We supply grippers and other robot parts to machine builders, who fit them to robot wrists and gantries. They are asking for a pneumatic three-finger parallel gripper that centres round work and takes their own fingers.

1. Volume: 600 a year.
2. Three jaws, 120° apart, move together and in straight radial lines, 10 mm each. They grip from outside or inside.
3. At 6 bar each jaw gives 650 N, closing or opening, measured 20 mm above its top.
4. It holds a 10 kg workpiece by friction alone at a coefficient of 0.2, with a static safety factor of at least 3.
5. It runs 30 full cycles a minute, with at least 5 million cycles between greasings.
6. Supply: filtered air at 1 to 6 bar through two G1/8 ports, switched by the customer's valve. Surroundings are -5 to 70 °C. There is no electrical supply.
7. Without fingers and fittings it stays within a 125 mm circle closed, a 145 mm circle open and 95 mm from mounting face to jaw top. Mass is at most 2.1 kg.
8. Mounting plates have three M6 screws on a 95 mm circle, fitted either from behind the plate or from the gripper's front. They locate by an 82 mm spigot up to 2.5 mm high. Some add two opposite 5 mm pins on the same circle, 4 mm high, one of them 22.5° from a front-fitted screw.
9. Each finger is held by two M6 screws, 20 mm apart along the jaw's travel, with an 8 mm cross key midway between them, up to 3.5 mm high.
10. Up to four of our magnetic switches can be added to read the jaws' position. They clamp in a slot with a 5.4 mm mouth, 6.5 mm wide inside and 8.4 mm deep.
11. Seals can be changed with ordinary hand tools.

# The design

**What 650 N at the finger means**

Three jaws at 650 N and a friction coefficient of 0.2 hold 3 × 650 × 0.2 = 390 N. A 10 kg workpiece weighs 98 N, so the static factor is 4.0. The jaw force therefore settles the payload.

The force acts 20 mm above the jaw, so it also tips the jaw in its guide. The guide must be long, and its friction comes out of the grip. The drive needs a large surplus before friction.

**One piston, three jaws**

The jaws must move together, so one piston on the centre line drives all three. The mounting plate limits its bore. Front-fitted M6 screws on the 95 mm circle need 6.5 mm holes, whose inner edges lie at radius 44.25. An 80 mm bore leaves 4.25 mm of wall there, and 1.5 mm beside the groove of the circlip that holds the end cap. Its mouth, opened to 82 mm, also receives the plate's spigot.

At 6 bar the piston pushes 0.6 × 5,027 = 3,016 N. With an 18 mm stem it pulls 0.6 × 4,772 = 2,863 N, or 954 N per jaw.

| Option | Result | Verdict |
|---|---|---|
| A radial cylinder for each jaw | 650 / 0.6 = 1,083 mm², a 37 mm bore before friction; nothing ties the jaws together | does not centre |
| Central piston with bell cranks | the same leverage at the same stroke; three levers and pivots, and room for them under the jaws | more pieces and joints |
| 63 mm bore with wedge hooks, 13.2 mm stroke | 573 × 13.2 / 10.57 = 715 N before friction | only 9% for friction |
| 63 mm bore, slope for the same surplus as 80 mm | about 22 mm stroke; cylinder and cam chamber each grow 8.8 mm, 100 mm high | exceeds 95 mm |
| **80 mm bore with wedge hooks, 13.2 mm stroke** | 954 × 13.2 / 10.57 = 1,192 N before friction | chosen |

**The slope of the hooks**

A cam on the stem has three arms, each ending in a sloping T-head that runs in a T-groove in its jaw. The heads lean inward as they rise. A rising cam spreads the jaws with the heads' backs; a falling cam draws them in by the grooves' lips.

The stroke covers 10.32 mm of jaw travel plus 0.25 mm of backlash, which gives 38.7° from the axis. A 10 mm stroke leaves only 903 N before friction. A 16 mm stroke gives 1,445 N, but makes the gripper 5.6 mm taller and uses a fifth more air. At 13.2 mm the heads and lips overlap by 5.7 mm of height when closed and 4.8 mm when open.

At this slope a 12.8 mm stroke would give 10 mm of travel at nominal sizes, but 0.1 mm less with the largest hook play, which costs a jaw 0.36 mm. The tolerances of body, cap and piston can shorten the stroke by another 0.25 mm. From 13.2 mm, (13.2 - 0.25) × 10.57 / 13.2 - 0.36 = 10.0 mm is then left.

The rated grip is 55% of the frictionless force. I estimate that it holds up to a friction coefficient of about 0.17 in hooks and guides. Dry, the wedge jams, so hooks and slots get lithium EP grease with MoS2.

**When one jaw meets the work first**

That jaw can take the whole closing thrust: 2,863 / sin 38.7° = 4,580 N across the hook. At worst, with the jaws closed, 36 mm² of lip bears, which makes 127 MPa, with sliding. Aluminium jaws would not last, so jaws and cam are case-hardened 16MnCr5. Each lip then takes 2,290 N about 2.8 mm from its root. Over the 6 mm of length in contact and 5 mm of thickness this is 6 × 2,290 × 2.8 / (6 × 5²) = 256 MPa in bending, before notch effect, hence the 1 mm root radii. But the jaw's underside cuts the lips thinner than 5 mm over their lowest 3 mm, just where they bear, so the peak is higher. It has to be worked out before release, with notch and fatigue, and for the cam's heads too; if it is too high, lips and heads must overlap over more height, as thicker lips would be cut just as thin there.

The side force on the stem is largest when opening: 3,016 × 13.2 / 10.57 = 3,766 N. Its line crosses the axis in or close to the stem's bush. On 18 × 6 mm this is 35 MPa, which a bronze and PTFE lined bush carries.

**Keeping the jaws upright**

The finger's force acts 40 mm above the middle of the jaw's foot: 650 × 40 = 26 N m. The foot is 43 mm long at its top but, with its sloping inner end, 36 mm at its underside. Open, 32.4 mm of the top and 25.5 mm of the underside stay in the body, measured to its full radius, and 1.1 mm less at the sides, where the body rounds off. Taking the shorter length there, and the two 5.5 mm strips beside the neck's grinding reliefs, the peak pressure is 6 × 26,000 / (11 × 24.4²) = 24 MPa. Ground steel on greased, hard-anodised aluminium suits this. Play is 0.03 to 0.09 mm.

**Air in, air out**

The lower port opens the jaws. The upper one closes them, through a hole that comes down through the wall above the cylinder. Stop bosses on the piston keep both inlets open at the ends of travel, though the piston's rim half covers the lower one when the jaws are closed, and no seal crosses an inlet in service. At 60 mm/s the two strokes take 0.44 s of the 2 s cycle, and air passes the 3 mm passages at about 43 m/s.

A magnet ring in the piston works the switches. There is no wiring inside. Hoses and switch cables stay outside.

**Making 600 a year**

| Piece | Material | Process and what it asks |
|---|---|---|
| Body | aluminium 6061-T6 | extruded with its undercut switch slots, which therefore run full length; sawn, turned, milled, hard anodised (the model so far says only matt anodised, and must be corrected), bore honed |
| Jaw (3) | 16MnCr5 | milled, groove broached, case-hardened, guides and cross slot ground; needs wheel run-outs |
| Cam | 16MnCr5 | turned, arms and hooks milled on an indexer, case-hardened, stem ground true to the hooks |
| Piston | aluminium 7075-T6 | turned, hard anodised |
| Base cap | aluminium 6061-T6 | turned, anodised |
| Cover | stainless steel 304 | laser-cut, countersunk, polished |
| Label | PET | laser-cut film |

A steel body would weigh nearly 3 kg alone. A die-casting tool is hard to justify for 600 bodies, and pores would spoil the bore.

Bought: nitrile piston seal 80 × 70 × 3, rod seal 18 × 24 × 3, O-rings 76 × 2 and 10.5 × 1.5, magnet ring, bush 18 × 20 × 6, circlip 82 × 2.5, one M10 × 20 low-head bolt and three M4 × 10 countersunk screws. Loose in the box: two pilot-operated G1/8 check valves with manual vents, and their nipples.

**Putting the hooks together**

1. Press in the bush from the base and fold the rod seal into its groove.
2. Slide the jaws in from outside and park them 13.5 mm out from closed.
3. Lower the cam. Each head drops behind its jaw's lips and draws the jaw in as it sinks.
4. Push in the piston with its seal, magnet and O-ring, and bolt it to the stem.
5. Fit the cap, circlip, cover and label.

For new seals, first shut off the air and vent both ports by hand at their check valves. Then remove the circlip, draw the cap by an M5 screw and undo the piston's bolt. Take off the cover, pull the jaws outward to raise the cam, and lift it out; a soft rod through the bush then pushes the piston out. Hex keys, circlip pliers, the M5 screw, a seal pick and the rod do it all.

**Check against the brief**

| Need | Verdict |
|---|---|
| 600 a year | met by the chosen processes |
| Three jaws, 10 mm each, both ways | met: 10.3 mm at nominal sizes, 10.0 mm with the largest hook play and the shortest piston stroke |
| 650 N per jaw | to be tested; 1,192 N closing and 1,255 N opening before friction |
| 10 kg, factor 3 | 4.0 at the rated grip; to be tested with it |
| 30 cycles a minute | to be tested; strokes take 0.44 s of 2 s |
| 5 million cycles between greasings | to be tested; I plan for 10 million |
| 1 to 6 bar, -5 to 70 °C | to be tested, above all free running at 1 bar |
| G1/8 ports, no electrical supply | met |
| 125 mm closed, 145 mm open | met: 110 and 130 mm over the jaws' corners |
| 95 mm high | met: 82 mm |
| 2.1 kg | met: 1.85 kg |
| Plate, finger and switch interfaces | met in size; the magnet's reach to the switches, across about 5 mm, is to be tested |
| Seal change with hand tools | met |

The wedge does not lock. If air fails, the grip goes, unless an outside valve holds the pressure. A falling workpiece can hurt someone, so we pack a pilot-operated check valve with a manual vent for each port, and the instructions require both. Each sits on a nipple in its port, with no hose between, and takes its pilot air from the other port's line. The nipple's 14 mm hexagon fits the port's spot face. How long the pair holds the grip, and whether it still frees the jaws at 1 bar, has to be tested before release.

These points also stay open:
- The jaw slots have no wipers, because they vent the cam chamber. Dust can reach the grease. We must ask the customers how dusty their sites are; dusty ones need wipers and a separate vent.
- The grip depends on that grease. If it falls below 650 N within 5 million cycles, the grease or the slope must change.
- The piston runs on its anodised rim without a wear ring. If the life test wears the rim through, it needs one.

design.py (build123d, millimetres) builds the pieces and their assembly, and ends with product, the parts list, where each made piece names the folder of its shop programs. Its other words: bodies: what moves as one, the first standing still; joins: how the copies of a body hold; joints: a tree, each at 0 in the pose drawn; flexible: thin and springy; stops: copies that meet at the end of a range; couples: gears, screws, belts and cables; order: each copy with the way it comes from, and how far; show: about six seconds of the product at work; stands: false if it is held, hung or bolted down; mounted: what a wall, door or bench holds; part_of: the larger machine; yearly: how many are made in a year; spec: the ratings, loads, sizes and flows of such a product; aside: pushed off its place meanwhile; drives: what moves each axis; tools: tool points with their payload; tolerances: datums, sizes and fits that matter, by piece.

FILE: design.py
import math

from build123d import *


# Motion
JAW_STROKE = 10.32  # at nominal sizes; the largest hook play and the shortest piston stroke leave 10
PISTON_STROKE = 13.2
BACKLASH = 0.25  # of a jaw on its hook; the air always holds one side in contact, and the slope makes up the lost travel
WEDGE = math.degrees(math.atan((JAW_STROKE + BACKLASH) / PISTON_STROKE))  # slope of the hooks from the axis
JAW_ANGLES = (60, 180, 300)
BOLT_ANGLES = (0, 120, 240)  # midway between the jaws
BAR = 6  # highest working pressure
LEAD, HOLE_EDGE = 0.5, 0.3  # lead-in chamfers of bores, and of threads and pin holes
DRILL_POINT = 140

# Body, outside
BODY_D, BODY_H = 106, 77.8
RIM_W, RIM_ANGLE = 6, 25  # shallow cone round the top
RIM_H = RIM_W * math.tan(math.radians(RIM_ANGLE))
GROOVE_SPREAD = 20  # a switch groove to each side of two of the bolt recesses
GROOVE_ANGLES = [a + side * GROOVE_SPREAD for a in BOLT_ANGLES[::2] for side in (-1, 1)]
GROOVE_MOUTH, GROOVE_W, GROOVE_DEPTH, GROOVE_LIP = 5.4, 6.5, 8.4, 4.2
GROOVE_MOUTH_R, GROOVE_CORNER_R = 0.5, 0.4
RECESS_W, RECESS_DEPTH = 11, 19  # for the heads of ISO 4762 M6 bolts

# Mounting face
MOUNT_CIRCLE, MOUNT_HOLE = 95, 6.5
M6, M6_PITCH, M6_DEPTH, M6_DRILLED = 6, 1, 12, 15  # in the mounting face and in the jaws
PIN_D, PIN_DEPTH, PIN_SLOT_L = 5, 5, 6  # hole and slot for ISO 2338 pins
PIN_ANGLE = BOLT_ANGLES[1] - 22.5

# Cylinder
BORE = 80
MOUTH_D, MOUTH_DEPTH = 82, 7  # centres the gripper and takes the cap's flange
BORE_LEAD = 0.8  # length of the 30 degree lead-ins for the seals and the bush
RING_Z, RING_GROOVE_D, RING_GROOVE_W = 3, 85.5, 2.65  # groove for DIN 472 82 x 2.5; the land is shorter than the standard's, as it carries only the air's 3 kN
ROD_D, ROD_HOLE = 18, 18.4  # the stem runs in the bush, and clears the dividing wall
BUSH_SEAT_DEPTH = 6.2  # the bush lies just above the piston's stop face
ROD_GROOVE_D, ROD_GROOVE_W, ROD_GROOVE_Z = 24, 3.3, 45.4
CHAMBER_D, CHAMBER_Z = 26, 49.9  # cam chamber
CHAMBER_ARM = 29  # centre of the round end of each of its arms
PORTS = {"open": (150, 13.5), "close": (90, 40.9)}  # angle and height
PORT_D, PORT_PITCH, PORT_CORE = 9.728, 0.907, 8.8  # ISO 228 G1/8
PORT_DEPTH, PORT_DRILLED, PASSAGE_D = 8, 9.5, 3
FEED_D, FEED_R = MOUNT_HOLE, 35.5  # leads the closing port's passage down through the dividing wall
FEED_TOP = PORTS["close"][1] + PASSAGE_D / 2 + 0.5
SPOT_D, SPOT_DEPTH = 17, 1  # takes the seal and the 14 mm hexagon of a push-in fitting

# Jaws
JAW_OUT, JAW_Z = 53.3, 56.4  # outer end when closed, and underside
JAW_H, JAW_TOP_L, NECK_W = 26, 32, 14
FOOT_W, FOOT_H = 28, 12
FOOT_L, FOOT_CORNER = 43, 2
NOSE_L, NOSE_H = 36, 18.5  # the neck runs on under the cover
KEY_W, KEY_DEPTH, KEY_ROOT_R = 8, 4, 0.5  # cross slot 8 H9 that locates a finger
FINGER_HOLE_END, FINGER_HOLE_PITCH = 6, 20
FINGER_HOLES = (-FINGER_HOLE_END, -FINGER_HOLE_END - FINGER_HOLE_PITCH)
JAW_EDGE, FOOT_EDGE = 0.4, 0.6
RELIEF_W, RELIEF_DEPTH = 1.5, 0.9  # slanted, round-bottomed run-out for the grinding wheel between neck and foot
RELIEF_L = NOSE_L + 1  # it ends in the hook's groove, short of the lips
GUIDE_PLAY, FOOT_SIDE_PLAY = 0.06, 0.4  # the neck's sides and the foot's top and bottom guide the jaw
SLOT_RELIEF = 0.5  # under the middle of the foot
NECK_SLOT_W, FOOT_SLOT_W = NECK_W + GUIDE_PLAY, FOOT_W + FOOT_SIDE_PLAY
SLOT_FLOOR, SLOT_ROOF = JAW_Z - GUIDE_PLAY / 2, JAW_Z + FOOT_H + GUIDE_PLAY / 2

# Wedge hooks
HOOK_R = 30  # where the back of a closed jaw's groove meets its underside
HOOK_GROOVE_W, HOOK_GROOVE_H, LIP_T, LIP_GAP = 16, 5, 5, 7.4  # sloping T-groove in the jaw
HOOK_W, WEB_W, LIP_PLAY = 13.4, 5, 0.5  # T-head of a cam arm
HOOK_PLAY = round(BACKLASH * math.cos(math.radians(WEDGE)), 1)
ROOT_R = 1  # at the roots of lips and hooks
TIP_LAND, TIP_SLOT_W, TIP_SLOT_L = 0.5, 2, 15.5  # blunts the pointed ends of lips and hooks
CAM_D, CAM_FILLET, CAM_CLEAR = 60, 16, 0.5
JAW_PARK = 13.5  # so far out, give or take 0.8, a jaw lets the hook drop between its nose and its lips
STEM_PLAY = 0.03
STEM_D = ROD_D - STEM_PLAY
STEM_LEAD, STEM_LEAD_ANGLE = 1.2, 20  # passes the rod seal
STEM_RELIEF_W, STEM_RELIEF_D, STEM_RELIEF_R = 2, 17.5, 0.4  # DIN 509 E run-out for the grinding wheel
M10, M10_PITCH, M10_DEPTH, M10_DRILLED = 10, 1.5, 19, 24
SHANK_BORE_D, SHANK_BORE_DEPTH = 10.2, 4.5  # clears the run-out of the bolt's thread, so that its head seats on the piston

# Bought parts
RING_T, RING_LUG, RING_B, RING_HOLE, RING_GAP = 2.5, 8.5, 7, 3, 10  # DIN 472 82 x 2.5
RING_PRELOAD = 0.15  # it springs against the floor of its groove
BOLT_L, BOLT_HEAD_D, BOLT_HEAD_H, BOLT_KEY, BOLT_SOCKET = 20, 16, 6.5, 8, 4.8  # DIN 6912 M10 x 20
BUSH_D, BUSH_L, BUSH_JOINT = 20, 6, 0.2  # ISO 3547 wrapped bush; sold oversize, it takes its size from an H7 seat
SCREW_L, SCREW_HEAD_D, SCREW_RIM, SCREW_KEY = 10, 8, 0.3, 2.5  # DIN 7991 M4 x 10
CAP_ORING, BOLT_ORING = (76, 2), (10.5, 1.5)  # bore and cord
PISTON_SEAL_W, ROD_SEAL_H, SEAL_PRELOAD = 3, 3, 0.3  # the lips stand out by the preload before fitting
MAGNET_D, MAGNET_H, MAGNET_GAP = 79, 3, 1

# Base cap
CAP_Z, CAP_H = RING_Z + RING_T, 6
CAP_PLAY, FLANGE_PLAY, FLANGE_H = 0.1, 0.3, 1.2
CAP_D, FLANGE_D = BORE - CAP_PLAY, MOUTH_D - FLANGE_PLAY
CAP_GROOVE_D, CAP_GROOVE_W, CAP_GROOVE_Z = 76.8, 2.65, 2.3
CAP_EDGE = 0.3
PULLER_BOSS_D, PULLER_BOSS_H = 14, 2  # stays out of the centring mouth
PULLER_ROOT_R = 6  # the cap bends here each time the piston lands on it
M5, M5_PITCH, M5_DEPTH, M5_DRILLED = 5, 0.8, 4, 5.5  # blind thread by which the cap is drawn for service

# Piston
PISTON_Z = CAP_Z + CAP_H
PISTON_H, PISTON_PLAY, PISTON_EDGE = 13.5, 0.1, 0.3
PISTON_D = BORE - PISTON_PLAY
BORE_TOP = PISTON_Z + PISTON_H + PISTON_STROKE
BOSS_D, BOSS_H, TOP_BOSS_H = 30, 2, 0.5  # the end stops, which keep both air passages clear
MAGNET_GROOVE_D, MAGNET_GROOVE_W, MAGNET_GROOVE_Z = 70, 3.2, 3.5
SEAL_GROOVE_D, SEAL_GROOVE_W, SEAL_GROOVE_Z = 70, 3.3, 8.2
HEAD_BORE_D, HEAD_BORE_DEPTH, BOLT_HOLE = 17.5, 6.8, 10.5
SEAT_DEPTH = 2.8  # takes the end of the stem
ORING_POCKET_D, ORING_POCKET_DEPTH = 13.8, 1.2  # in the seat's floor, so that the bolt's head bears on solid metal
CAM_Z = PISTON_Z + PISTON_H - SEAT_DEPTH
STEM_L = CHAMBER_Z + CAM_CLEAR - CAM_Z

# Cover and label
COVER_RECESS_D, NOTCH_W, NOTCH_R = 52, 14.8, 20
COVER_T, COVER_PLAY, NOTCH_CORNER = 2, 0.6, 0.4
COVER_D = COVER_RECESS_D - COVER_PLAY
SCREW_CIRCLE = 40
SCREW_HOLE, SCREW_SINK = 4.5, 7.2
SCREW_PROUD = (SCREW_HEAD_D - SCREW_SINK) / 2 + SCREW_RIM
M4, M4_PITCH, M4_DEPTH, M4_DRILLED = 4, 0.7, 8.5, 10.5
LABEL_W, LABEL_H, LABEL_Z, LABEL_T = 11, 40, 3.7, 0.1
LABEL_ANGLE = BOLT_ANGLES[2]

# The cam's head fills the chamber's height, less its stroke
HEAD_Z, HEAD_TOP = CAM_Z + STEM_L, BODY_H - COVER_T - CAM_CLEAR - PISTON_STROKE
CAM_H = HEAD_TOP - HEAD_Z

# Limits of the fits, under and over the drawn size. They hold for the finished pieces, after hardening and coating
BORE_FIT, MOUTH_FIT, BUSH_SEAT_FIT, PIN_FIT = (0, 0.03), (0, 0.087), (0, 0.021), (0, 0.03)  # H7, H9, H7, H9
RING_GROOVE_FIT, ROD_GROOVE_FIT = (0, 0.35), (0, 0.052)  # H12, H9
SLOT_FIT, JAW_FIT = (-0.02, 0.02), (-0.01, 0.01)  # width of the neck and height of the foot: 0.03 to 0.09 of play
KEY_FIT = (0, 0.036)  # H9
KEY_MEAN = KEY_W + sum(KEY_FIT) / 2  # the cross slot is drawn in the middle of its limits, and each flank has half of their band
HOOK_FIT = (-0.04, 0.04)  # height of the groove and thickness of the hook: 0.12 to 0.28 of play
STEM_FIT, SEAT_FIT = (-0.004, 0.008), (0, 0.018)  # within 18 f7, as the bush asks; H7
PISTON_FIT, CAP_FIT, SEAL_ROOT_FIT, FLANGE_FIT = (-0.03, 0), (-0.046, 0), (-0.074, 0), (-0.1, 0.1)  # h7, h8, h9

ON_BASE = (Align.CENTER, Align.CENTER, Align.MIN)
HANGING = (Align.CENTER, Align.CENTER, Align.MAX)


def polar(radius, angle, z=0):
    return [radius * math.cos(math.radians(angle)), radius * math.sin(math.radians(angle)), z]


def around(angles, radius=0, z=0):
    """Places at these angles about the axis, each with its x pointing outward."""
    return [Rot(0, 0, a) * Pos(radius, 0, z) for a in angles]


def slope_plane(x, z):
    """A plane across the hooks through (x, 0, z): its x is sideways, its y points out of the slope, its z up the slope."""
    return Plane(origin=(x, 0, z), x_dir=(0, -1, 0), z_dir=(-math.sin(math.radians(WEDGE)), 0, math.cos(math.radians(WEDGE))))


def slope_r(z, depth):
    """With the jaws closed, the radius at height z of a sloping face that lies so deep under the back of the groove."""
    return HOOK_R - (z - JAW_Z) * math.tan(math.radians(WEDGE)) - depth / math.cos(math.radians(WEDGE))


def port_plane(angle, z):
    """The spot face of an air port, with z pointing out of the body."""
    return Plane(origin=polar(BODY_D / 2 - SPOT_DEPTH, angle, z), x_dir=(0, 0, 1), z_dir=polar(1, angle))


def tapped_hole(d, core, depth, drilled, point=DRILL_POINT):
    """What drill, countersink and tap take out, from z = 0 downward."""
    tip = drilled + core / 2 / math.tan(math.radians(point / 2))
    with BuildPart() as hole:
        with BuildSketch(Plane.XZ):
            Polygon((0, 0), (0, -tip), (core / 2, -drilled), (core / 2, -depth), (d / 2, -depth), (d / 2, -HOLE_EDGE), (d / 2 + HOLE_EDGE, 0), align=None)
        revolve(axis=Axis.Z)
    return hole.part


def body_section():
    """The extruded section, with its four undercut switch grooves."""
    rim, floor, lip = BODY_D / 2, BODY_D / 2 - GROOVE_DEPTH, BODY_D / 2 - GROOVE_LIP
    shoulder = lip - (GROOVE_W - GROOVE_MOUTH) / 2
    side = [(rim + 1, GROOVE_MOUTH / 2), (lip, GROOVE_MOUTH / 2), (shoulder, GROOVE_W / 2), (floor, GROOVE_W / 2)]
    with BuildSketch() as section:
        Circle(rim)
        with Locations(*around(GROOVE_ANGLES)):
            Polygon(*side, *[(x, -y) for x, y in side[::-1]], align=None, mode=Mode.SUBTRACT)
        fillet([v for v in section.vertices() if abs(math.hypot(v.X, v.Y) - rim) < 0.01 and abs(v.Y) > 0.01], GROOVE_MOUTH_R)
        fillet([v for v in section.vertices() if math.hypot(v.X, v.Y) < floor + 1], GROOVE_CORNER_R)
    return section.sketch


def body_bore():
    """Radius and height along the cylinder, from the mounting face to the cam chamber."""
    mouth, bore, seat, rod, flare = MOUTH_D / 2, BORE / 2, BUSH_D / 2, ROD_HOLE / 2, BORE_LEAD * math.tan(math.radians(30))
    return [(mouth + LEAD, 0), (mouth, LEAD), (mouth, MOUTH_DEPTH), (bore + flare, MOUTH_DEPTH), (bore, MOUTH_DEPTH + BORE_LEAD), (bore, BORE_TOP),
            (seat + flare, BORE_TOP), (seat, BORE_TOP + BORE_LEAD), (seat, BORE_TOP + BUSH_SEAT_DEPTH), (rod, BORE_TOP + BUSH_SEAT_DEPTH), (rod, CHAMBER_Z - HOLE_EDGE)]


def body_chamber():
    """Radius and height along the cover's recess and the cam chamber, from the top down to the stem hole."""
    recess, chamber, seat = COVER_RECESS_D / 2, CHAMBER_D / 2, BODY_H - COVER_T
    return [(recess, BODY_H), (recess, seat), (chamber + LEAD, seat), (chamber, seat - LEAD), (chamber, CHAMBER_Z), (ROD_HOLE / 2 + HOLE_EDGE, CHAMBER_Z)]


def make_body():
    section = body_section()
    mount_thread = tapped_hole(M6, M6 - M6_PITCH, M6_DEPTH, M6_DRILLED)
    cover_thread = tapped_hole(M4, M4 - M4_PITCH, M4_DEPTH, M4_DRILLED)
    port_thread = tapped_hole(PORT_D, PORT_CORE, PORT_DEPTH, PORT_DRILLED, point=180)
    rim = BODY_D / 2
    with BuildPart() as body:
        extrude(section, amount=BODY_H)
        # Turned: the top cone, the bores and their grooves
        with BuildSketch(Plane.XZ):
            Polygon((rim - RIM_W, BODY_H), (rim + RIM_W, BODY_H - 2 * RIM_H), (rim + RIM_W, BODY_H), align=None)
            Polygon((0, 0), *body_bore(), *body_chamber()[::-1], (0, BODY_H), align=None)
            with Locations((0, RING_Z)):
                Rectangle(RING_GROOVE_D / 2, RING_GROOVE_W, align=Align.MIN)
            with Locations((0, ROD_GROOVE_Z)):
                Rectangle(ROD_GROOVE_D / 2, ROD_GROOVE_W, align=Align.MIN)
        revolve(axis=Axis.Z, mode=Mode.SUBTRACT)
        # T-slots for the jaws; the neck's slot runs on below the floor as a relief
        with Locations(*around(JAW_ANGLES, z=JAW_Z - SLOT_RELIEF)):
            Box(BODY_D, NECK_SLOT_W, BODY_H, align=(Align.MIN, Align.CENTER, Align.MIN), mode=Mode.SUBTRACT)
        with Locations(*around(JAW_ANGLES, z=SLOT_FLOOR)):
            Box(BODY_D, FOOT_SLOT_W, SLOT_ROOF - SLOT_FLOOR, align=(Align.MIN, Align.CENTER, Align.MIN), mode=Mode.SUBTRACT)
        # Room for the cam's arms under the slots
        with BuildSketch(Plane.XY.offset(CHAMBER_Z)):
            with Locations(*around(JAW_ANGLES, CHAMBER_ARM / 2)):
                SlotCenterToCenter(CHAMBER_ARM, NECK_SLOT_W)
        extrude(amount=JAW_Z - CHAMBER_Z, mode=Mode.SUBTRACT)
        # Bolt recesses and through holes
        with BuildSketch(Plane.XY.offset(BODY_H)):
            with Locations(*around(BOLT_ANGLES, (MOUNT_CIRCLE + RECESS_W) / 2)):
                SlotCenterToCenter(RECESS_W, RECESS_W)
        extrude(amount=-RECESS_DEPTH, mode=Mode.SUBTRACT)
        with Locations(*around(BOLT_ANGLES, MOUNT_CIRCLE / 2)):
            Hole(MOUNT_HOLE / 2, BODY_H)
        # Threads for the cover
        with Locations(*around(BOLT_ANGLES, SCREW_CIRCLE / 2, BODY_H - COVER_T)):
            add(cover_thread, mode=Mode.SUBTRACT)
        # Mounting face: threads, pin hole and pin slot
        with Locations(*[place * Rot(180, 0, 0) for place in around(JAW_ANGLES, MOUNT_CIRCLE / 2)]):
            add(mount_thread, mode=Mode.SUBTRACT)
        with BuildSketch():
            with Locations(*around([PIN_ANGLE], MOUNT_CIRCLE / 2)):
                Circle(PIN_D / 2)
            with Locations(*around([PIN_ANGLE + 180], MOUNT_CIRCLE / 2)):
                SlotOverall(PIN_SLOT_L, PIN_D)
        extrude(amount=PIN_DEPTH, mode=Mode.SUBTRACT)
        chamfer(body.edges(Select.LAST).group_by(Axis.Z)[0], HOLE_EDGE)
        # Air ports: spot face, thread and passage
        with Locations(*[port_plane(*port) for port in PORTS.values()]):
            Cylinder(SPOT_D / 2, 2 * SPOT_DEPTH, align=ON_BASE, mode=Mode.SUBTRACT)
            add(port_thread, mode=Mode.SUBTRACT)
            Cylinder(PASSAGE_D / 2, rim - SPOT_DEPTH - FEED_R, align=HANGING, mode=Mode.SUBTRACT)
        with BuildSketch(Plane(around([PORTS["close"][0]], FEED_R)[0] * Plane.XZ.location)):
            Polygon((0, BORE_TOP), (FEED_D / 2, BORE_TOP), (FEED_D / 2, FEED_TOP), (0, FEED_TOP + FEED_D / 2 / math.tan(math.radians(DRILL_POINT / 2))), align=None)
        revolve(axis=Axis(polar(FEED_R, PORTS["close"][0]), (0, 0, 1)), mode=Mode.SUBTRACT)
    return body.part


def block_outline(x0, x1, width, inner, outer):
    """A rectangle along x with its corners cut off, by inner at x0 and by outer at x1; anticlockwise."""
    y = width / 2
    return [(x1, -y + outer), (x1, y - outer), (x1 - outer, y), (x0 + inner, y), (x0, y - inner), (x0, -y + inner), (x0 + inner, -y), (x1 - outer, -y)]


FOOT_OUTLINE = block_outline(-FOOT_L, 0, FOOT_W, FOOT_CORNER, JAW_EDGE)
NOSE_OUTLINE = block_outline(-NOSE_L, 0, NECK_W, JAW_EDGE, JAW_EDGE)
NECK_OUTLINE = block_outline(-JAW_TOP_L, 0, NECK_W, JAW_EDGE, JAW_EDGE)
JAW_SLOPE = slope_plane(HOOK_R - JAW_OUT, 0)  # through the back of the jaw's groove
CAM_SLOPE = slope_plane(HOOK_R, JAW_Z - CAM_Z)  # the same face, seen from the cam
LIP_TIP = slope_r(JAW_Z + TIP_LAND, HOOK_GROOVE_H) - JAW_OUT  # the lands, in the jaw's and in the cam's coordinates
HOOK_TIP = slope_r(HEAD_TOP - TIP_LAND, HOOK_GROOVE_H)


def make_jaw():
    """Origin: the middle of the outer end's lower edge; x points outward."""
    finger_thread = tapped_hole(M6, M6 - M6_PITCH, M6_DEPTH, M6_DRILLED)
    with BuildPart() as jaw:
        # Foot
        with BuildSketch(Plane.YZ) as foot:
            Rectangle(FOOT_W, FOOT_H, align=(Align.CENTER, Align.MIN))
            chamfer(foot.vertices(), FOOT_EDGE)
        extrude(amount=-FOOT_L)
        chamfer(jaw.edges().filter_by(Axis.Y).group_by(Axis.Z)[-1].sort_by(Axis.X)[0], FOOT_EDGE)
        chamfer(jaw.edges().filter_by(Axis.Y).group_by(Axis.Z)[0].sort_by(Axis.X)[-1], JAW_EDGE)
        with BuildSketch():
            Polygon(*FOOT_OUTLINE, align=None)
        extrude(amount=FOOT_H, mode=Mode.INTERSECT)
        # Neck with its cross slot
        for outline, top in ((NOSE_OUTLINE, NOSE_H), (NECK_OUTLINE, JAW_H)):
            with BuildSketch(Plane.XY.offset(FOOT_H)):
                Polygon(*outline, align=None)
            extrude(amount=top - FOOT_H)
        fillet(jaw.edges().filter_by(Axis.Y).filter_by_position(Axis.Z, NOSE_H, NOSE_H).sort_by(Axis.X)[-1], KEY_ROOT_R)
        with BuildSketch(Plane.XZ):
            with Locations((-JAW_TOP_L / 2, JAW_H)):
                RectangleRounded(KEY_MEAN, 2 * KEY_DEPTH, KEY_ROOT_R)
        extrude(amount=NECK_W, both=True, mode=Mode.SUBTRACT)
        chamfer(jaw.edges().group_by(Axis.Z)[-1], JAW_EDGE)
        # Grinding reliefs
        with BuildSketch(Plane.YZ):
            with Locations(*[Pos(side * NECK_W / 2, FOOT_H) * Rot(0, 0, side * 45) for side in (-1, 1)]):
                SlotOverall(2 * RELIEF_DEPTH, RELIEF_W)
        extrude(amount=-RELIEF_L, mode=Mode.SUBTRACT)
        # Sloping inner end with its T-groove
        with BuildSketch(JAW_SLOPE):
            RectangleRounded(HOOK_GROOVE_W, HOOK_GROOVE_H, ROOT_R, align=(Align.CENTER, Align.MAX))
            Rectangle(LIP_GAP, HOOK_GROOVE_H + LIP_T, align=(Align.CENTER, Align.MAX))
            with Locations((0, -HOOK_GROOVE_H - LIP_T)):
                Rectangle(2 * FOOT_W, FOOT_L, align=(Align.CENTER, Align.MAX))
        extrude(amount=FOOT_L, both=True, mode=Mode.SUBTRACT)
        # A lead-in for the cam's web above the lips, and a land on their lower tips
        with BuildSketch(Plane.YZ.offset(-RELIEF_L)):
            half = LIP_GAP / 2
            Polygon((-half - LEAD, FOOT_H), (-half, FOOT_H - LEAD), (half, FOOT_H - LEAD), (half + LEAD, FOOT_H), align=None)
        extrude(amount=RELIEF_L - FOOT_L, mode=Mode.SUBTRACT)
        with BuildSketch():
            with Locations((LIP_TIP + TIP_SLOT_W / 2, 0)):
                SlotOverall(TIP_SLOT_L, TIP_SLOT_W, rotation=90)
        extrude(amount=2 * TIP_LAND, mode=Mode.SUBTRACT)
        # Threads for the finger
        with Locations(*[(x, 0, JAW_H) for x in FINGER_HOLES]):
            add(finger_thread, mode=Mode.SUBTRACT)
    return jaw.part


def flank_groove():
    """The room for both lips in the first arm's flanks: the hook's underside, with its land, is one wall of each."""
    low, high, inner = HEAD_Z - CAM_H / 2, HEAD_TOP + CAM_H / 2, HOOK_GROOVE_H + LIP_T + LIP_PLAY
    outline = [(slope_r(low, inner), low), (slope_r(low, HOOK_GROOVE_H), low), (HOOK_TIP, HEAD_TOP - TIP_LAND), (HOOK_TIP, high), (slope_r(high, inner), high)]
    with BuildPart() as groove:
        with BuildSketch(Plane.XZ.offset(WEB_W / 2)):
            Polygon(*[(r, z - CAM_Z) for r, z in outline], align=None)
        extrude(amount=HOOK_W / 2)
        fillet(groove.edges().group_by(Axis.Y)[-1], ROOT_R)
        mirror(about=Plane.XZ)
    return groove.part


def make_cam():
    """Origin: the end of the stem; the first arm points along x."""
    bolt_thread = tapped_hole(M10, M10 - M10_PITCH, M10_DEPTH, M10_DRILLED)
    grooves = flank_groove()
    stem, relief = STEM_D / 2, STEM_RELIEF_D / 2
    with BuildPart() as cam:
        # Three-armed head, with a lead-in all round its underside
        with BuildSketch(Plane.XY.offset(STEM_L)) as head:
            with PolarLocations(0, len(JAW_ANGLES)):
                Rectangle(CAM_D, HOOK_W, align=(Align.MIN, Align.CENTER))
            fillet([v for v in head.vertices() if math.hypot(v.X, v.Y) < HOOK_W], CAM_FILLET)
            Circle(CAM_D / 2, mode=Mode.INTERSECT)
        extrude(amount=CAM_H)
        chamfer(cam.edges().group_by(Axis.Z)[0], LEAD)
        # On each arm the hook's back, and a groove in each flank; the closed cam bears on the lips, so the play lies behind the hook
        for place in PolarLocations(0, len(JAW_ANGLES)):
            with BuildSketch(Plane(place * CAM_SLOPE.location)):
                with Locations((0, -HOOK_PLAY)):
                    Rectangle(2 * HOOK_W, CAM_H, align=(Align.CENTER, Align.MIN))
            extrude(amount=2 * CAM_H, both=True, mode=Mode.SUBTRACT)
        with PolarLocations(0, len(JAW_ANGLES)):
            add(grooves, mode=Mode.SUBTRACT)
        # Stem
        with BuildSketch(Plane.XZ):
            Polygon((0, 0), (stem - STEM_LEAD * math.tan(math.radians(STEM_LEAD_ANGLE)), 0), (stem, STEM_LEAD), (stem, STEM_L - STEM_RELIEF_W),
                    (relief, STEM_L - STEM_RELIEF_W / 2), (relief, STEM_L), (0, STEM_L), align=None)
        revolve(axis=Axis.Z)
        fillet(cam.edges().filter_by(GeomType.CIRCLE).filter_by_position(Axis.Z, STEM_L, STEM_L).sort_by(SortBy.RADIUS)[0], STEM_RELIEF_R)
        with Locations(Rot(180, 0, 0)):
            add(bolt_thread, mode=Mode.SUBTRACT)
        Cylinder(SHANK_BORE_D / 2, SHANK_BORE_DEPTH, align=ON_BASE, mode=Mode.SUBTRACT)
    return cam.part


def make_piston():
    """Origin: the lower stop face."""
    rim, boss, seat, head = PISTON_D / 2, BOSS_D / 2, ROD_D / 2, HEAD_BORE_D / 2
    hole, pocket = BOLT_HOLE / 2, ORING_POCKET_D / 2
    low, high, floor, edge = BOSS_H, PISTON_H - TOP_BOSS_H, PISTON_H - SEAT_DEPTH, PISTON_EDGE
    with BuildPart() as piston:
        with BuildSketch(Plane.XZ):
            Polygon((head + LEAD, 0), (boss, 0), (boss + BOSS_H, low), (rim - edge, low), (rim, low + edge), (rim, high - edge), (rim - edge, high), (boss + TOP_BOSS_H, high), (boss, PISTON_H),
                    (seat + edge, PISTON_H), (seat, PISTON_H - edge), (seat, floor), (pocket, floor), (pocket, floor - ORING_POCKET_DEPTH), (hole, floor - ORING_POCKET_DEPTH),
                    (hole, HEAD_BORE_DEPTH + LEAD), (hole + LEAD, HEAD_BORE_DEPTH), (head, HEAD_BORE_DEPTH), (head, LEAD), align=None)
            with Locations((SEAL_GROOVE_D / 2, SEAL_GROOVE_Z)):
                Rectangle(rim, SEAL_GROOVE_W, align=Align.MIN, mode=Mode.SUBTRACT)
            with Locations((MAGNET_GROOVE_D / 2, MAGNET_GROOVE_Z)):
                Rectangle(rim, MAGNET_GROOVE_W, align=Align.MIN, mode=Mode.SUBTRACT)
        revolve(axis=Axis.Z)
    return piston.part


def make_base_cap():
    """Origin: the outer face, which bears on the retaining ring."""
    puller_thread = tapped_hole(M5, M5 - M5_PITCH, M5_DEPTH, M5_DRILLED)
    with BuildPart() as cap:
        Cylinder(FLANGE_D / 2, FLANGE_H, align=ON_BASE)
        Cylinder(CAP_D / 2, CAP_H, align=ON_BASE)
        ends = cap.edges().filter_by(GeomType.CIRCLE).group_by(Axis.Z)
        chamfer(ends[0] + ends[-1], CAP_EDGE)
        with BuildSketch(Plane.XZ):
            with Locations((CAP_GROOVE_D / 2, CAP_GROOVE_Z)):
                Rectangle(CAP_D, CAP_GROOVE_W, align=Align.MIN)
        revolve(axis=Axis.Z, mode=Mode.SUBTRACT)
        Cone(PULLER_BOSS_D / 2, PULLER_BOSS_D / 2 + PULLER_BOSS_H, PULLER_BOSS_H, align=HANGING)
        fillet(cap.edges().filter_by(GeomType.CIRCLE).filter_by_position(Axis.Z, 0, 0).sort_by(SortBy.RADIUS)[0], PULLER_ROOT_R)
        with Locations(Pos(0, 0, -PULLER_BOSS_H) * Rot(180, 0, 0)):
            add(puller_thread, mode=Mode.SUBTRACT)
    return cap.part


def make_cover():
    with BuildPart() as cover:
        with BuildSketch():
            Circle(COVER_D / 2)
            with Locations(*around(JAW_ANGLES, NOTCH_R + COVER_D / 2)):
                RectangleRounded(COVER_D, NOTCH_W, NOTCH_CORNER, mode=Mode.SUBTRACT)
        extrude(amount=COVER_T)
        with Locations(*around(BOLT_ANGLES, SCREW_CIRCLE / 2, COVER_T)):
            CounterSinkHole(SCREW_HOLE / 2, SCREW_SINK / 2, counter_sink_angle=90)
    return cover.part


def make_label():
    """Blank type label, curved as it lies on the body. Origin: on the body's axis, level with its lower edge."""
    arc = math.degrees(LABEL_W / (BODY_D / 2))
    with BuildPart() as label:
        with BuildSketch(Plane.XZ.rotated((0, 0, -arc / 2))):
            with Locations((BODY_D / 2, 0)):
                Rectangle(LABEL_T, LABEL_H, align=Align.MIN)
        revolve(axis=Axis.Z, revolution_arc=arc)
    return label.part


def make_cover_screw():
    """DIN 7991 M4 x 10. Origin: the top of the head."""
    head, shank = SCREW_HEAD_D / 2, M4 / 2
    with BuildPart() as screw:
        with BuildSketch(Plane.XZ):
            Polygon((0, 0), (0, -SCREW_L), (shank - 0.4, -SCREW_L), (shank, 0.4 - SCREW_L), (shank, shank - head - SCREW_RIM), (head, -SCREW_RIM), (head, 0), align=None)
        revolve(axis=Axis.Z)
        fillet(screw.edges().group_by(Axis.Z)[-1], 0.2)
        with BuildSketch():
            RegularPolygon(SCREW_KEY / 2, 6, major_radius=False)
        extrude(amount=-1.8, mode=Mode.SUBTRACT)
    return screw.part


def make_piston_bolt():
    """DIN 6912 M10 x 20, with a low head. Origin: under the head."""
    with BuildPart() as bolt:
        Cylinder(BOLT_HEAD_D / 2, BOLT_HEAD_H, align=ON_BASE)
        Cylinder(M10 / 2, BOLT_L, align=HANGING)
        ends = bolt.edges().filter_by(GeomType.CIRCLE).group_by(Axis.Z)
        chamfer(ends[0] + ends[-1], 0.6)
        with BuildSketch(Plane.XY.offset(BOLT_HEAD_H)):
            RegularPolygon(BOLT_KEY / 2, 6, major_radius=False)
        extrude(amount=-BOLT_SOCKET, mode=Mode.SUBTRACT)
    return bolt.part


def make_stem_bush():
    """Steel strip lined with bronze and PTFE, as pressed in; its joint lies at -y."""
    with BuildPart() as bush:
        Cylinder(BUSH_D / 2, BUSH_L, align=ON_BASE)
        chamfer(bush.edges().filter_by(GeomType.CIRCLE), HOLE_EDGE)
        Hole(ROD_D / 2)
        chamfer(bush.edges(Select.LAST).filter_by(GeomType.CIRCLE), 0.2)
        Box(BUSH_JOINT, BUSH_D, BUSH_L, align=(Align.CENTER, Align.MAX, Align.MIN), mode=Mode.SUBTRACT)
    return bush.part


def make_retaining_ring():
    """DIN 472 82 x 2.5, as sprung into its groove."""
    outer = RING_GROOVE_D / 2 + RING_PRELOAD
    reach, across = outer - RING_LUG + RING_HOLE, RING_GAP / 2 + RING_HOLE  # a plier hole from the middle of the ring, and of the gap
    turn = math.asin(across / reach)
    with BuildPart() as ring:
        with BuildSketch() as flat:
            Circle(outer + RING_B)
            with Locations((0, -0.2 * RING_B)):
                Circle(outer - 0.8 * RING_B, mode=Mode.SUBTRACT)  # off centre: the ring thins towards its lugs
            with Locations(Rot(0, 0, math.degrees(turn))):
                with Locations((-RING_GAP / 4, -outer)):
                    Rectangle(2 * RING_HOLE + RING_GAP / 2, 2 * RING_LUG)
            mirror(about=Plane.YZ)
            Circle(outer, mode=Mode.INTERSECT)
            Rectangle(RING_GAP, 2 * outer, align=(Align.CENTER, Align.MAX), mode=Mode.SUBTRACT)
            fillet(flat.vertices(), 0.2 * RING_B)
            with Locations(*[(side * across, -reach * math.cos(turn)) for side in (-1, 1)]):
                Circle(RING_HOLE / 2, mode=Mode.SUBTRACT)
        extrude(amount=RING_T)
    return ring.part


def o_ring(bore, cord):
    with BuildPart() as ring:
        Torus((bore + cord) / 2, cord / 2)
    return ring.part


def make_cap_o_ring():
    return o_ring(*CAP_ORING)


def make_bolt_o_ring():
    return o_ring(*BOLT_ORING)


def make_piston_seal():
    """Double-acting seal with a bead at the groove's root, a springy waist and a bead on the bore. Origin: its middle plane."""
    root, tip, bead = SEAL_GROOVE_D / 2 - SEAL_PRELOAD, BORE / 2 + SEAL_PRELOAD, 0.4 * PISTON_SEAL_W
    with BuildPart() as seal:
        with BuildSketch(Plane.XZ):
            with Locations((root, 0)):
                RectangleRounded(2 * bead, PISTON_SEAL_W, bead / 2, align=(Align.MIN, Align.CENTER))
            with Locations(((root + tip) / 2, 0)):
                Rectangle(2 * bead, PISTON_SEAL_W / 2)
            with Locations((tip - bead, 0)):
                Circle(bead)
        revolve(axis=Axis.Z)
    return seal.part


def make_rod_seal():
    """U-cup with its heel at z = 0 and its lips toward +z."""
    inner, outer, h = ROD_D / 2, ROD_GROOVE_D / 2, ROD_SEAL_H
    middle = (inner + outer) / 2
    with BuildPart() as seal:
        with BuildSketch(Plane.XZ):
            Polygon((inner + 0.1, 0), (outer - 0.1, 0), (outer - 0.1, 0.4 * h), (outer + SEAL_PRELOAD, 0.85 * h), (outer - 0.2, h), (middle + 0.7, h), (middle, 0.5 * h),
                    (middle - 0.7, h), (inner + 0.2, h), (inner - SEAL_PRELOAD, 0.85 * h), (inner + 0.1, 0.4 * h), align=None)
        revolve(axis=Axis.Z)
    return seal.part


def make_magnet():
    """Split, so that it springs over the piston's rim."""
    with BuildPart() as magnet:
        with BuildSketch():
            Circle(MAGNET_D / 2)
            Circle(MAGNET_GROOVE_D / 2, mode=Mode.SUBTRACT)
            Rectangle(MAGNET_D, MAGNET_GAP, align=(Align.MIN, Align.CENTER), mode=Mode.SUBTRACT)
        extrude(amount=MAGNET_H)
    return magnet.part

if __name__ == "__main__":
    jaw, cover_screw = make_jaw(), make_cover_screw()
    assembly = Compound(children=[
        Location((0, 0, 0)) * make_body(),  # Body-1
        *[place * jaw for place in around(JAW_ANGLES, JAW_OUT, JAW_Z)],  # Jaw
        Location((0, 0, CAM_Z), (0, 0, JAW_ANGLES[0])) * make_cam(),  # Cam-1
        Location((0, 0, PISTON_Z)) * make_piston(),  # Piston-1
        Location((0, 0, PISTON_Z + SEAL_GROOVE_Z + SEAL_GROOVE_W / 2)) * make_piston_seal(),  # Piston seal-1
        Location((0, 0, PISTON_Z + MAGNET_GROOVE_Z)) * make_magnet(),  # Magnet-1
        Location((0, 0, PISTON_Z + HEAD_BORE_DEPTH), (180, 0, 0)) * make_piston_bolt(),  # Piston bolt, thread lock-1
        Location((0, 0, CAM_Z - ORING_POCKET_DEPTH / 2)) * make_bolt_o_ring(),  # Bolt O-ring-1
        Location((0, 0, ROD_GROOVE_Z + ROD_GROOVE_W), (180, 0, 0)) * make_rod_seal(),  # Rod seal-1
        Location((0, 0, BORE_TOP + BUSH_SEAT_DEPTH - BUSH_L)) * make_stem_bush(),  # Stem bush-1
        Location((0, 0, CAP_Z)) * make_base_cap(),  # Base cap-1
        Location((0, 0, CAP_Z + CAP_GROOVE_Z + CAP_GROOVE_W / 2)) * make_cap_o_ring(),  # Cap O-ring-1
        Location((0, 0, RING_Z)) * make_retaining_ring(),  # Retaining ring-1
        Location((0, 0, BODY_H - COVER_T)) * make_cover(),  # Cover-1
        *[place * cover_screw for place in around(BOLT_ANGLES, SCREW_CIRCLE / 2, BODY_H + SCREW_PROUD)],  # Cover screw, thread lock
        Location((0, 0, LABEL_Z), (0, 0, LABEL_ANGLE)) * make_label(),  # Label-1
    ])

JAWS = list(enumerate(JAW_ANGLES, 1))
UP, DOWN = [0, 0, 1], [0, 0, -1]
PUSH = round(BAR / 10 * math.pi * BORE ** 2 / 4)  # newtons, opening
PULL = round(BAR / 10 * math.pi * (BORE ** 2 - ROD_D ** 2) / 4)  # newtons, closing
GRIP, GRIP_DISTANCE = 650, 20  # rated newtons at each jaw, so far above its top
# The rated grip needs greased hooks and slots: it holds up to a friction coefficient of 0.17, and dry the wedge jams. Regrease after 10 million cycles.
WEDGE_GREASE = "lithium EP grease with MoS2, NLGI 2"
SEAL_GREASE = "pneumatic grease for NBR, NLGI 1"
# Across and up: a point on each guiding face of a T-slot, whose floor and roof run on into the next slot, and of a jaw
SLOT_FACES = [(0, -NECK_SLOT_W / 2, JAW_Z + NOSE_H), (0, NECK_SLOT_W / 2, JAW_Z + NOSE_H), (0, FOOT_W / 3, SLOT_FLOOR), (0, FOOT_W / 3, SLOT_ROOF)]
JAW_FACES = [(0, 0), *[(side * y, z) for side in (-1, 1) for y, z in ((NECK_W / 2, NOSE_H), (FOOT_W / 3, FOOT_H))]]


def fit(d, z, limits, **more):
    """A round face about the piece's axis, with its limits."""
    return {"at": [d / 2, 0, z], "size": limits, **more}


def level(radius, z, place=0.05):
    """A face square to the piece's axis, held to plus or minus place."""
    return {"at": [radius, 0, z], "place": place}


def wedge_faces(slope, back, along):
    """Points on the back of a groove or hook, and on its two faces that draw the jaw in."""
    across = (LIP_GAP + HOOK_W) / 4
    return [list(slope.from_local_coords((x, -depth, along))) for x, depth in ((0, back), (across, HOOK_GROOVE_H), (-across, HOOK_GROOVE_H))]


# Supply: filtered air at 1 to 6 bar from a 5/2 valve on the robot, through the check valves packed with the gripper; the lower port opens the jaws, the upper one closes them.
# There is no electric part and no cable; the magnet works optional 24 V switches that the user clamps in the grooves.
product = {
    "name": "Pneumatic three-jaw parallel gripper, 80 mm bore",
    "yearly": 600,
    "pieces": {
        "Body": {"folder": "body", "material": "aluminium 6061-T6", "finish": "matt anodised aluminium"},
        "Jaw": {"folder": "jaw", "material": "case-hardening steel 16MnCr5", "finish": "blackened steel"},
        "Cam": {"folder": "cam", "material": "case-hardening steel 16MnCr5", "finish": "ground steel"},
        "Piston": {"folder": "piston", "material": "aluminium 7075-T6", "finish": "hard anodised aluminium"},
        "Base cap": {"folder": "base_cap", "material": "aluminium 6061-T6", "finish": "anodised aluminium"},
        "Cover": {"folder": "cover", "material": "stainless steel 304", "finish": "polished stainless steel"},
        "Label": {"folder": "label", "material": "PET", "finish": "#9a9595 plastic"},
        "Piston seal": {"bought": "double-acting pneumatic piston seal 80 x 70 x 3, NBR", "material": "rubber NBR", "finish": "black rubber", "grams": 3.5},
        "Rod seal": {"bought": "pneumatic rod seal 18 x 24 x 3, NBR u-cup", "material": "rubber NBR", "finish": "black rubber", "grams": 0.7},
        "Cap O-ring": {"bought": "ORING 76x2", "material": "rubber NBR"},
        "Bolt O-ring": {"bought": "ORING 10.5x1.5", "material": "rubber NBR"},
        "Magnet": {"bought": "split flexible magnet ring 79 x 70 x 3, ferrite in NBR, magnetised along its axis", "material": "rubber NBR", "finish": "#4a3f3a rubber", "grams": 12},
        "Retaining ring": {"bought": "bore circlip DIN 472 82 x 2.5, groove 85.5 x 2.65", "material": "spring steel", "finish": "blackened spring steel", "grams": 25, "flexible": True},
        "Stem bush": {"bought": "wrapped composite bush 18 x 20 x 6", "material": "mild steel strip with sintered bronze and PTFE lining", "finish": "tin-plated steel", "grams": 2.7},
        "Piston bolt, thread lock": {"bought": "low-head socket screw DIN 6912 M10x20, 8.8", "material": "bolt steel 23MnB4", "finish": "blackened steel", "grams": 20,
                                     "threads": [{"male": True, "d": M10, "pitch": M10_PITCH, "from": [0, 0, 0], "to": [0, 0, -BOLT_L]}]},
        "Cover screw, thread lock": {"bought": "countersunk socket screw DIN 7991 M4x10, stainless A2", "material": "stainless steel 304", "finish": "stainless steel", "grams": 1.1,
                                     "threads": [{"male": True, "d": M4, "pitch": M4_PITCH, "from": [0, 0, -SCREW_RIM - (SCREW_HEAD_D - M4) / 2], "to": [0, 0, -SCREW_L]}]},
    },
    "bodies": {
        "body": ["Body-1"],
        "piston": ["Piston-1", "Cam-1", "Piston seal-1", "Magnet-1", "Piston bolt, thread lock-1", "Bolt O-ring-1"],
        **{f"jaw {n}": [f"Jaw-{n}"] for n, _ in JAWS},
    },
    "joins": [["Stem bush-1", "Body-1", "press"], ["Label-1", "Body-1", "glue"]],
    "joints": [
        {"name": "piston", "type": "slide", "on": "body", "moves": "piston", "at": [0, 0, BORE_TOP], "axis": UP, "range": [0, PISTON_STROKE]},
        *[{"name": f"jaw {n}", "type": "slide", "on": "body", "moves": f"jaw {n}", "at": polar(JAW_OUT - JAW_TOP_L / 2, a, JAW_Z + FOOT_H / 2), "axis": polar(1, a), "range": [0, JAW_STROKE]} for n, a in JAWS],
    ],
    "stops": [{"joint": "piston", "at": 0, "between": ["Piston-1", "Base cap-1"]}, {"joint": "piston", "at": PISTON_STROKE, "between": ["Piston-1", "Body-1"]}],
    # Each wedge hook drives its jaw both ways by sliding faces; its backlash is spread over the stroke
    "couples": [{"follows": f"jaw {n}", "drive": "piston", "ratio": JAW_STROKE / PISTON_STROKE, "between": [f"Jaw-{n}", "Cam-1"]} for n, _ in JAWS],
    "drives": [{"joint": "piston", "by": ["Body-1", "Piston-1"], "rated": PULL, "peak": PUSH, "speed": 60}],  # closing and opening thrust; a cylinder gives either for any time
    "tools": [{"on": "Jaw-3", "at": polar(JAW_OUT - JAW_TOP_L / 2, JAW_ANGLES[2], JAW_Z + JAW_H), "payload_kg": 10}],
    "order": [
        {"put": ["Body-1"]},
        {"put": ["Stem bush-1"], "from": DOWN, "travel": 50},
        {"put": ["Rod seal-1"], "from": UP, "travel": 40, "grease": SEAL_GREASE},  # it is folded to pass the stem hole
        *[{"put": [f"Jaw-{n}"], "from": polar(1, a), "travel": 50, "grease": f"T-slot, groove and lips: {WEDGE_GREASE}"} for n, a in JAWS],
        # The jaws lie parked in their slots and need no holding. The cam comes straight down: the bush centres it, the neck slots clock it, each hook drops
        # behind its jaw's lips, and from there the sinking cam draws the jaws home.
        {"put": ["Cam-1"], "from": UP, "travel": 60, "aside": {f"Jaw-{n}": polar(JAW_PARK, a) for n, a in JAWS}, "grease": f"hooks: {WEDGE_GREASE}; stem: {SEAL_GREASE}"},
        {"group": "piston set", "steps": [{"put": ["Piston-1"]}, {"put": ["Magnet-1"], "from": DOWN, "travel": 15}, {"put": ["Piston seal-1"], "from": UP, "travel": 15},
                                          {"put": ["Bolt O-ring-1"], "from": UP, "travel": 10}]},
        {"put": ["@piston set"], "from": DOWN, "travel": 35, "grease": f"bore, rim and seals: {SEAL_GREASE}"},
        {"put": ["Piston bolt, thread lock-1"], "from": DOWN, "travel": 50},
        {"group": "cap set", "steps": [{"put": ["Base cap-1"]}, {"put": ["Cap O-ring-1"], "from": UP, "travel": 10}]},
        {"put": ["@cap set"], "from": DOWN, "travel": 20, "grease": f"O-ring: {SEAL_GREASE}"},
        {"put": ["Retaining ring-1"], "from": DOWN, "travel": 15},
        {"put": ["Cover-1"], "from": UP, "travel": 15},
        {"put": [f"Cover screw, thread lock-{n}" for n, _ in JAWS], "from": UP, "travel": 20},
        {"put": ["Label-1"], "from": polar(1, LABEL_ANGLE), "travel": 10},
    ],
    "show": [{"move": {"piston": PISTON_STROKE}, "seconds": 1.5}, {"move": {"piston": 0}, "seconds": 1.5}, {"move": {"piston": PISTON_STROKE}, "seconds": 1},
             {"move": {"piston": PISTON_STROKE / 3}, "seconds": 1}, {"move": {"piston": 0}, "seconds": 1}],
    "tolerances": {
        "Body": {"general": "ISO 2768-mK", "datums": [polar(MOUNT_CIRCLE / 2, 150), [BORE / 2, 0, BORE_TOP / 2], polar(MOUNT_CIRCLE / 2, PIN_ANGLE, PIN_DEPTH / 2)],
                 "features": [fit(BORE, BORE_TOP / 2, BORE_FIT, ra=0.4),
                              fit(MOUTH_D, RING_Z / 2, MOUTH_FIT, position=0.03),
                              fit(BUSH_D, BORE_TOP + BUSH_L / 2, BUSH_SEAT_FIT, position=0.02),
                              fit(ROD_GROOVE_D, ROD_GROOVE_Z + ROD_GROOVE_W / 2, ROD_GROOVE_FIT, position=0.05, ra=1.6),
                              fit(RING_GROOVE_D, RING_Z + RING_GROOVE_W / 2, RING_GROOVE_FIT),
                              {"at": polar(MOUNT_CIRCLE / 2, PIN_ANGLE, PIN_DEPTH / 2), "size": PIN_FIT, "position": 0.1},
                              # The ring's seat, the cap's shoulder, and the piston's upper stop
                              level((MOUTH_D + RING_GROOVE_D) / 4, RING_Z), level(MOUTH_D / 2 - 0.3, MOUTH_DEPTH), level(BORE / 3, BORE_TOP),
                              # Each T-slot: the neck's two sides, which also set the 120 degrees, then floor and roof
                              *[{"at": list((place * Pos(*point)).position), "place": SLOT_FIT[1] / 2, "ra": 0.8} for place in around(JAW_ANGLES, JAW_OUT - JAW_TOP_L / 2) for point in SLOT_FACES]]},
        "Jaw": {"general": "ISO 2768-mK", "datums": [[-JAW_TOP_L / 2, 0, 0], [-JAW_TOP_L / 2, NECK_W / 2, NOSE_H], wedge_faces(JAW_SLOPE, 0, FOOT_H)[1]],
                "features": [*[{"at": [-JAW_TOP_L / 2, y, z], "place": JAW_FIT[1] / 2, "ra": 0.4} for y, z in JAW_FACES],
                             *[{"at": point, "place": HOOK_FIT[1] / 2, "ra": 0.8} for point in wedge_faces(JAW_SLOPE, 0, FOOT_H)],
                             *[{"at": [(side * KEY_MEAN - JAW_TOP_L) / 2, 0, JAW_H - KEY_DEPTH / 2], "place": KEY_FIT[1] / 4} for side in (-1, 1)],
                             {"at": [-JAW_EDGE - 1, 0, JAW_H], "place": 0.02}]},
        "Cam": {"general": "ISO 2768-mK", "datums": [[(ORING_POCKET_D + STEM_D) / 4, 0, 0], [STEM_D / 2, 0, STEM_L / 2]],
                "features": [fit(STEM_D, STEM_L / 2, STEM_FIT, ra=0.2), level(HOOK_W / 4, STEM_L + CAM_H, 0.1),
                             *[{"at": point, "place": HOOK_FIT[1] / 2, "ra": 0.8}
                               for place in PolarLocations(0, len(JAWS)) for point in wedge_faces(Plane(place * CAM_SLOPE.location), HOOK_PLAY, CAM_H / 3)]]},
        "Piston": {"general": "ISO 2768-mK", "datums": [[(ORING_POCKET_D + ROD_D) / 4, 0, PISTON_H - SEAT_DEPTH], [ROD_D / 2, 0, PISTON_H - SEAT_DEPTH / 2]],
                   "features": [fit(ROD_D, PISTON_H - SEAT_DEPTH / 2, SEAT_FIT),
                                *[fit(PISTON_D, z, PISTON_FIT, position=0.03, ra=0.8) for z in (MAGNET_GROOVE_Z - LEAD, SEAL_GROOVE_Z - LEAD, SEAL_GROOVE_Z + SEAL_GROOVE_W + LEAD)],
                                fit(SEAL_GROOVE_D, SEAL_GROOVE_Z + SEAL_GROOVE_W / 2, SEAL_ROOT_FIT, position=0.05, ra=1.6),
                                level((ROD_D + BOSS_D) / 4, 0), level((ROD_D + BOSS_D) / 4, PISTON_H),
                                level((BOLT_HOLE + ORING_POCKET_D) / 4, PISTON_H - SEAT_DEPTH - ORING_POCKET_DEPTH)]},
        "Base cap": {"general": "ISO 2768-mK", "datums": [[BORE / 3, 0, CAP_H], [CAP_D / 2, 0, CAP_H - LEAD]],
                     "features": [*[fit(CAP_D, z, CAP_FIT) for z in (CAP_GROOVE_Z - LEAD, CAP_H - LEAD)], fit(FLANGE_D, FLANGE_H / 2, FLANGE_FIT),
                                  fit(CAP_GROOVE_D, CAP_GROOVE_Z + CAP_GROOVE_W / 2, SEAL_ROOT_FIT, ra=1.6), level((CAP_D + FLANGE_D) / 4, FLANGE_H), level(BORE / 3, 0)]},
    },
    "part_of": "robot",
    "stands": False,
    "mounted": ["Body-1"],
    "spec": {
        "size": [BODY_D, BODY_D, JAW_Z + JAW_H],
        "grams": 1850,
        "celsius": [-5, 70],
        "mates": [["Body-1", "G1/8"], ["Body-1", f"PCD {MOUNT_CIRCLE}"], ["Body-1", "M6"], ["Jaw-1", "M6"], ["Jaw-1", f"holes {FINGER_HOLE_PITCH}"]],
        # Each jaw gets a third of the piston's thrust.
        "work": [{"drive": "piston", "by": "fluid", "out": f"jaw {n}", "travel": JAW_STROKE, "newtons": GRIP, "rated": PULL / len(JAWS)} for n, _ in JAWS],
        "loads": [{"in": "Body-1", "bar": BAR}, *[{"on": f"Jaw-{n}", "newtons": GRIP, "way": polar(1, a), "at": polar(JAW_OUT - JAW_TOP_L / 2, a, JAW_Z + JAW_H + GRIP_DISTANCE)} for n, a in JAWS]],
        "flows": [{"of": "air", "bar": BAR, "in": polar(BODY_D / 2 - 2 * SPOT_DEPTH, *PORTS["open"]), "out": polar(BOSS_D, PORTS["open"][0] + 180, PISTON_Z + BOSS_H / 2), "bore": 1.5},
                  {"of": "air", "bar": BAR, "in": polar(BODY_D / 2 - 2 * SPOT_DEPTH, *PORTS["close"]), "out": polar(BOSS_D, PORTS["close"][0] + 180, BORE_TOP - BOSS_H / 2), "bore": 1.5}],
    },
}
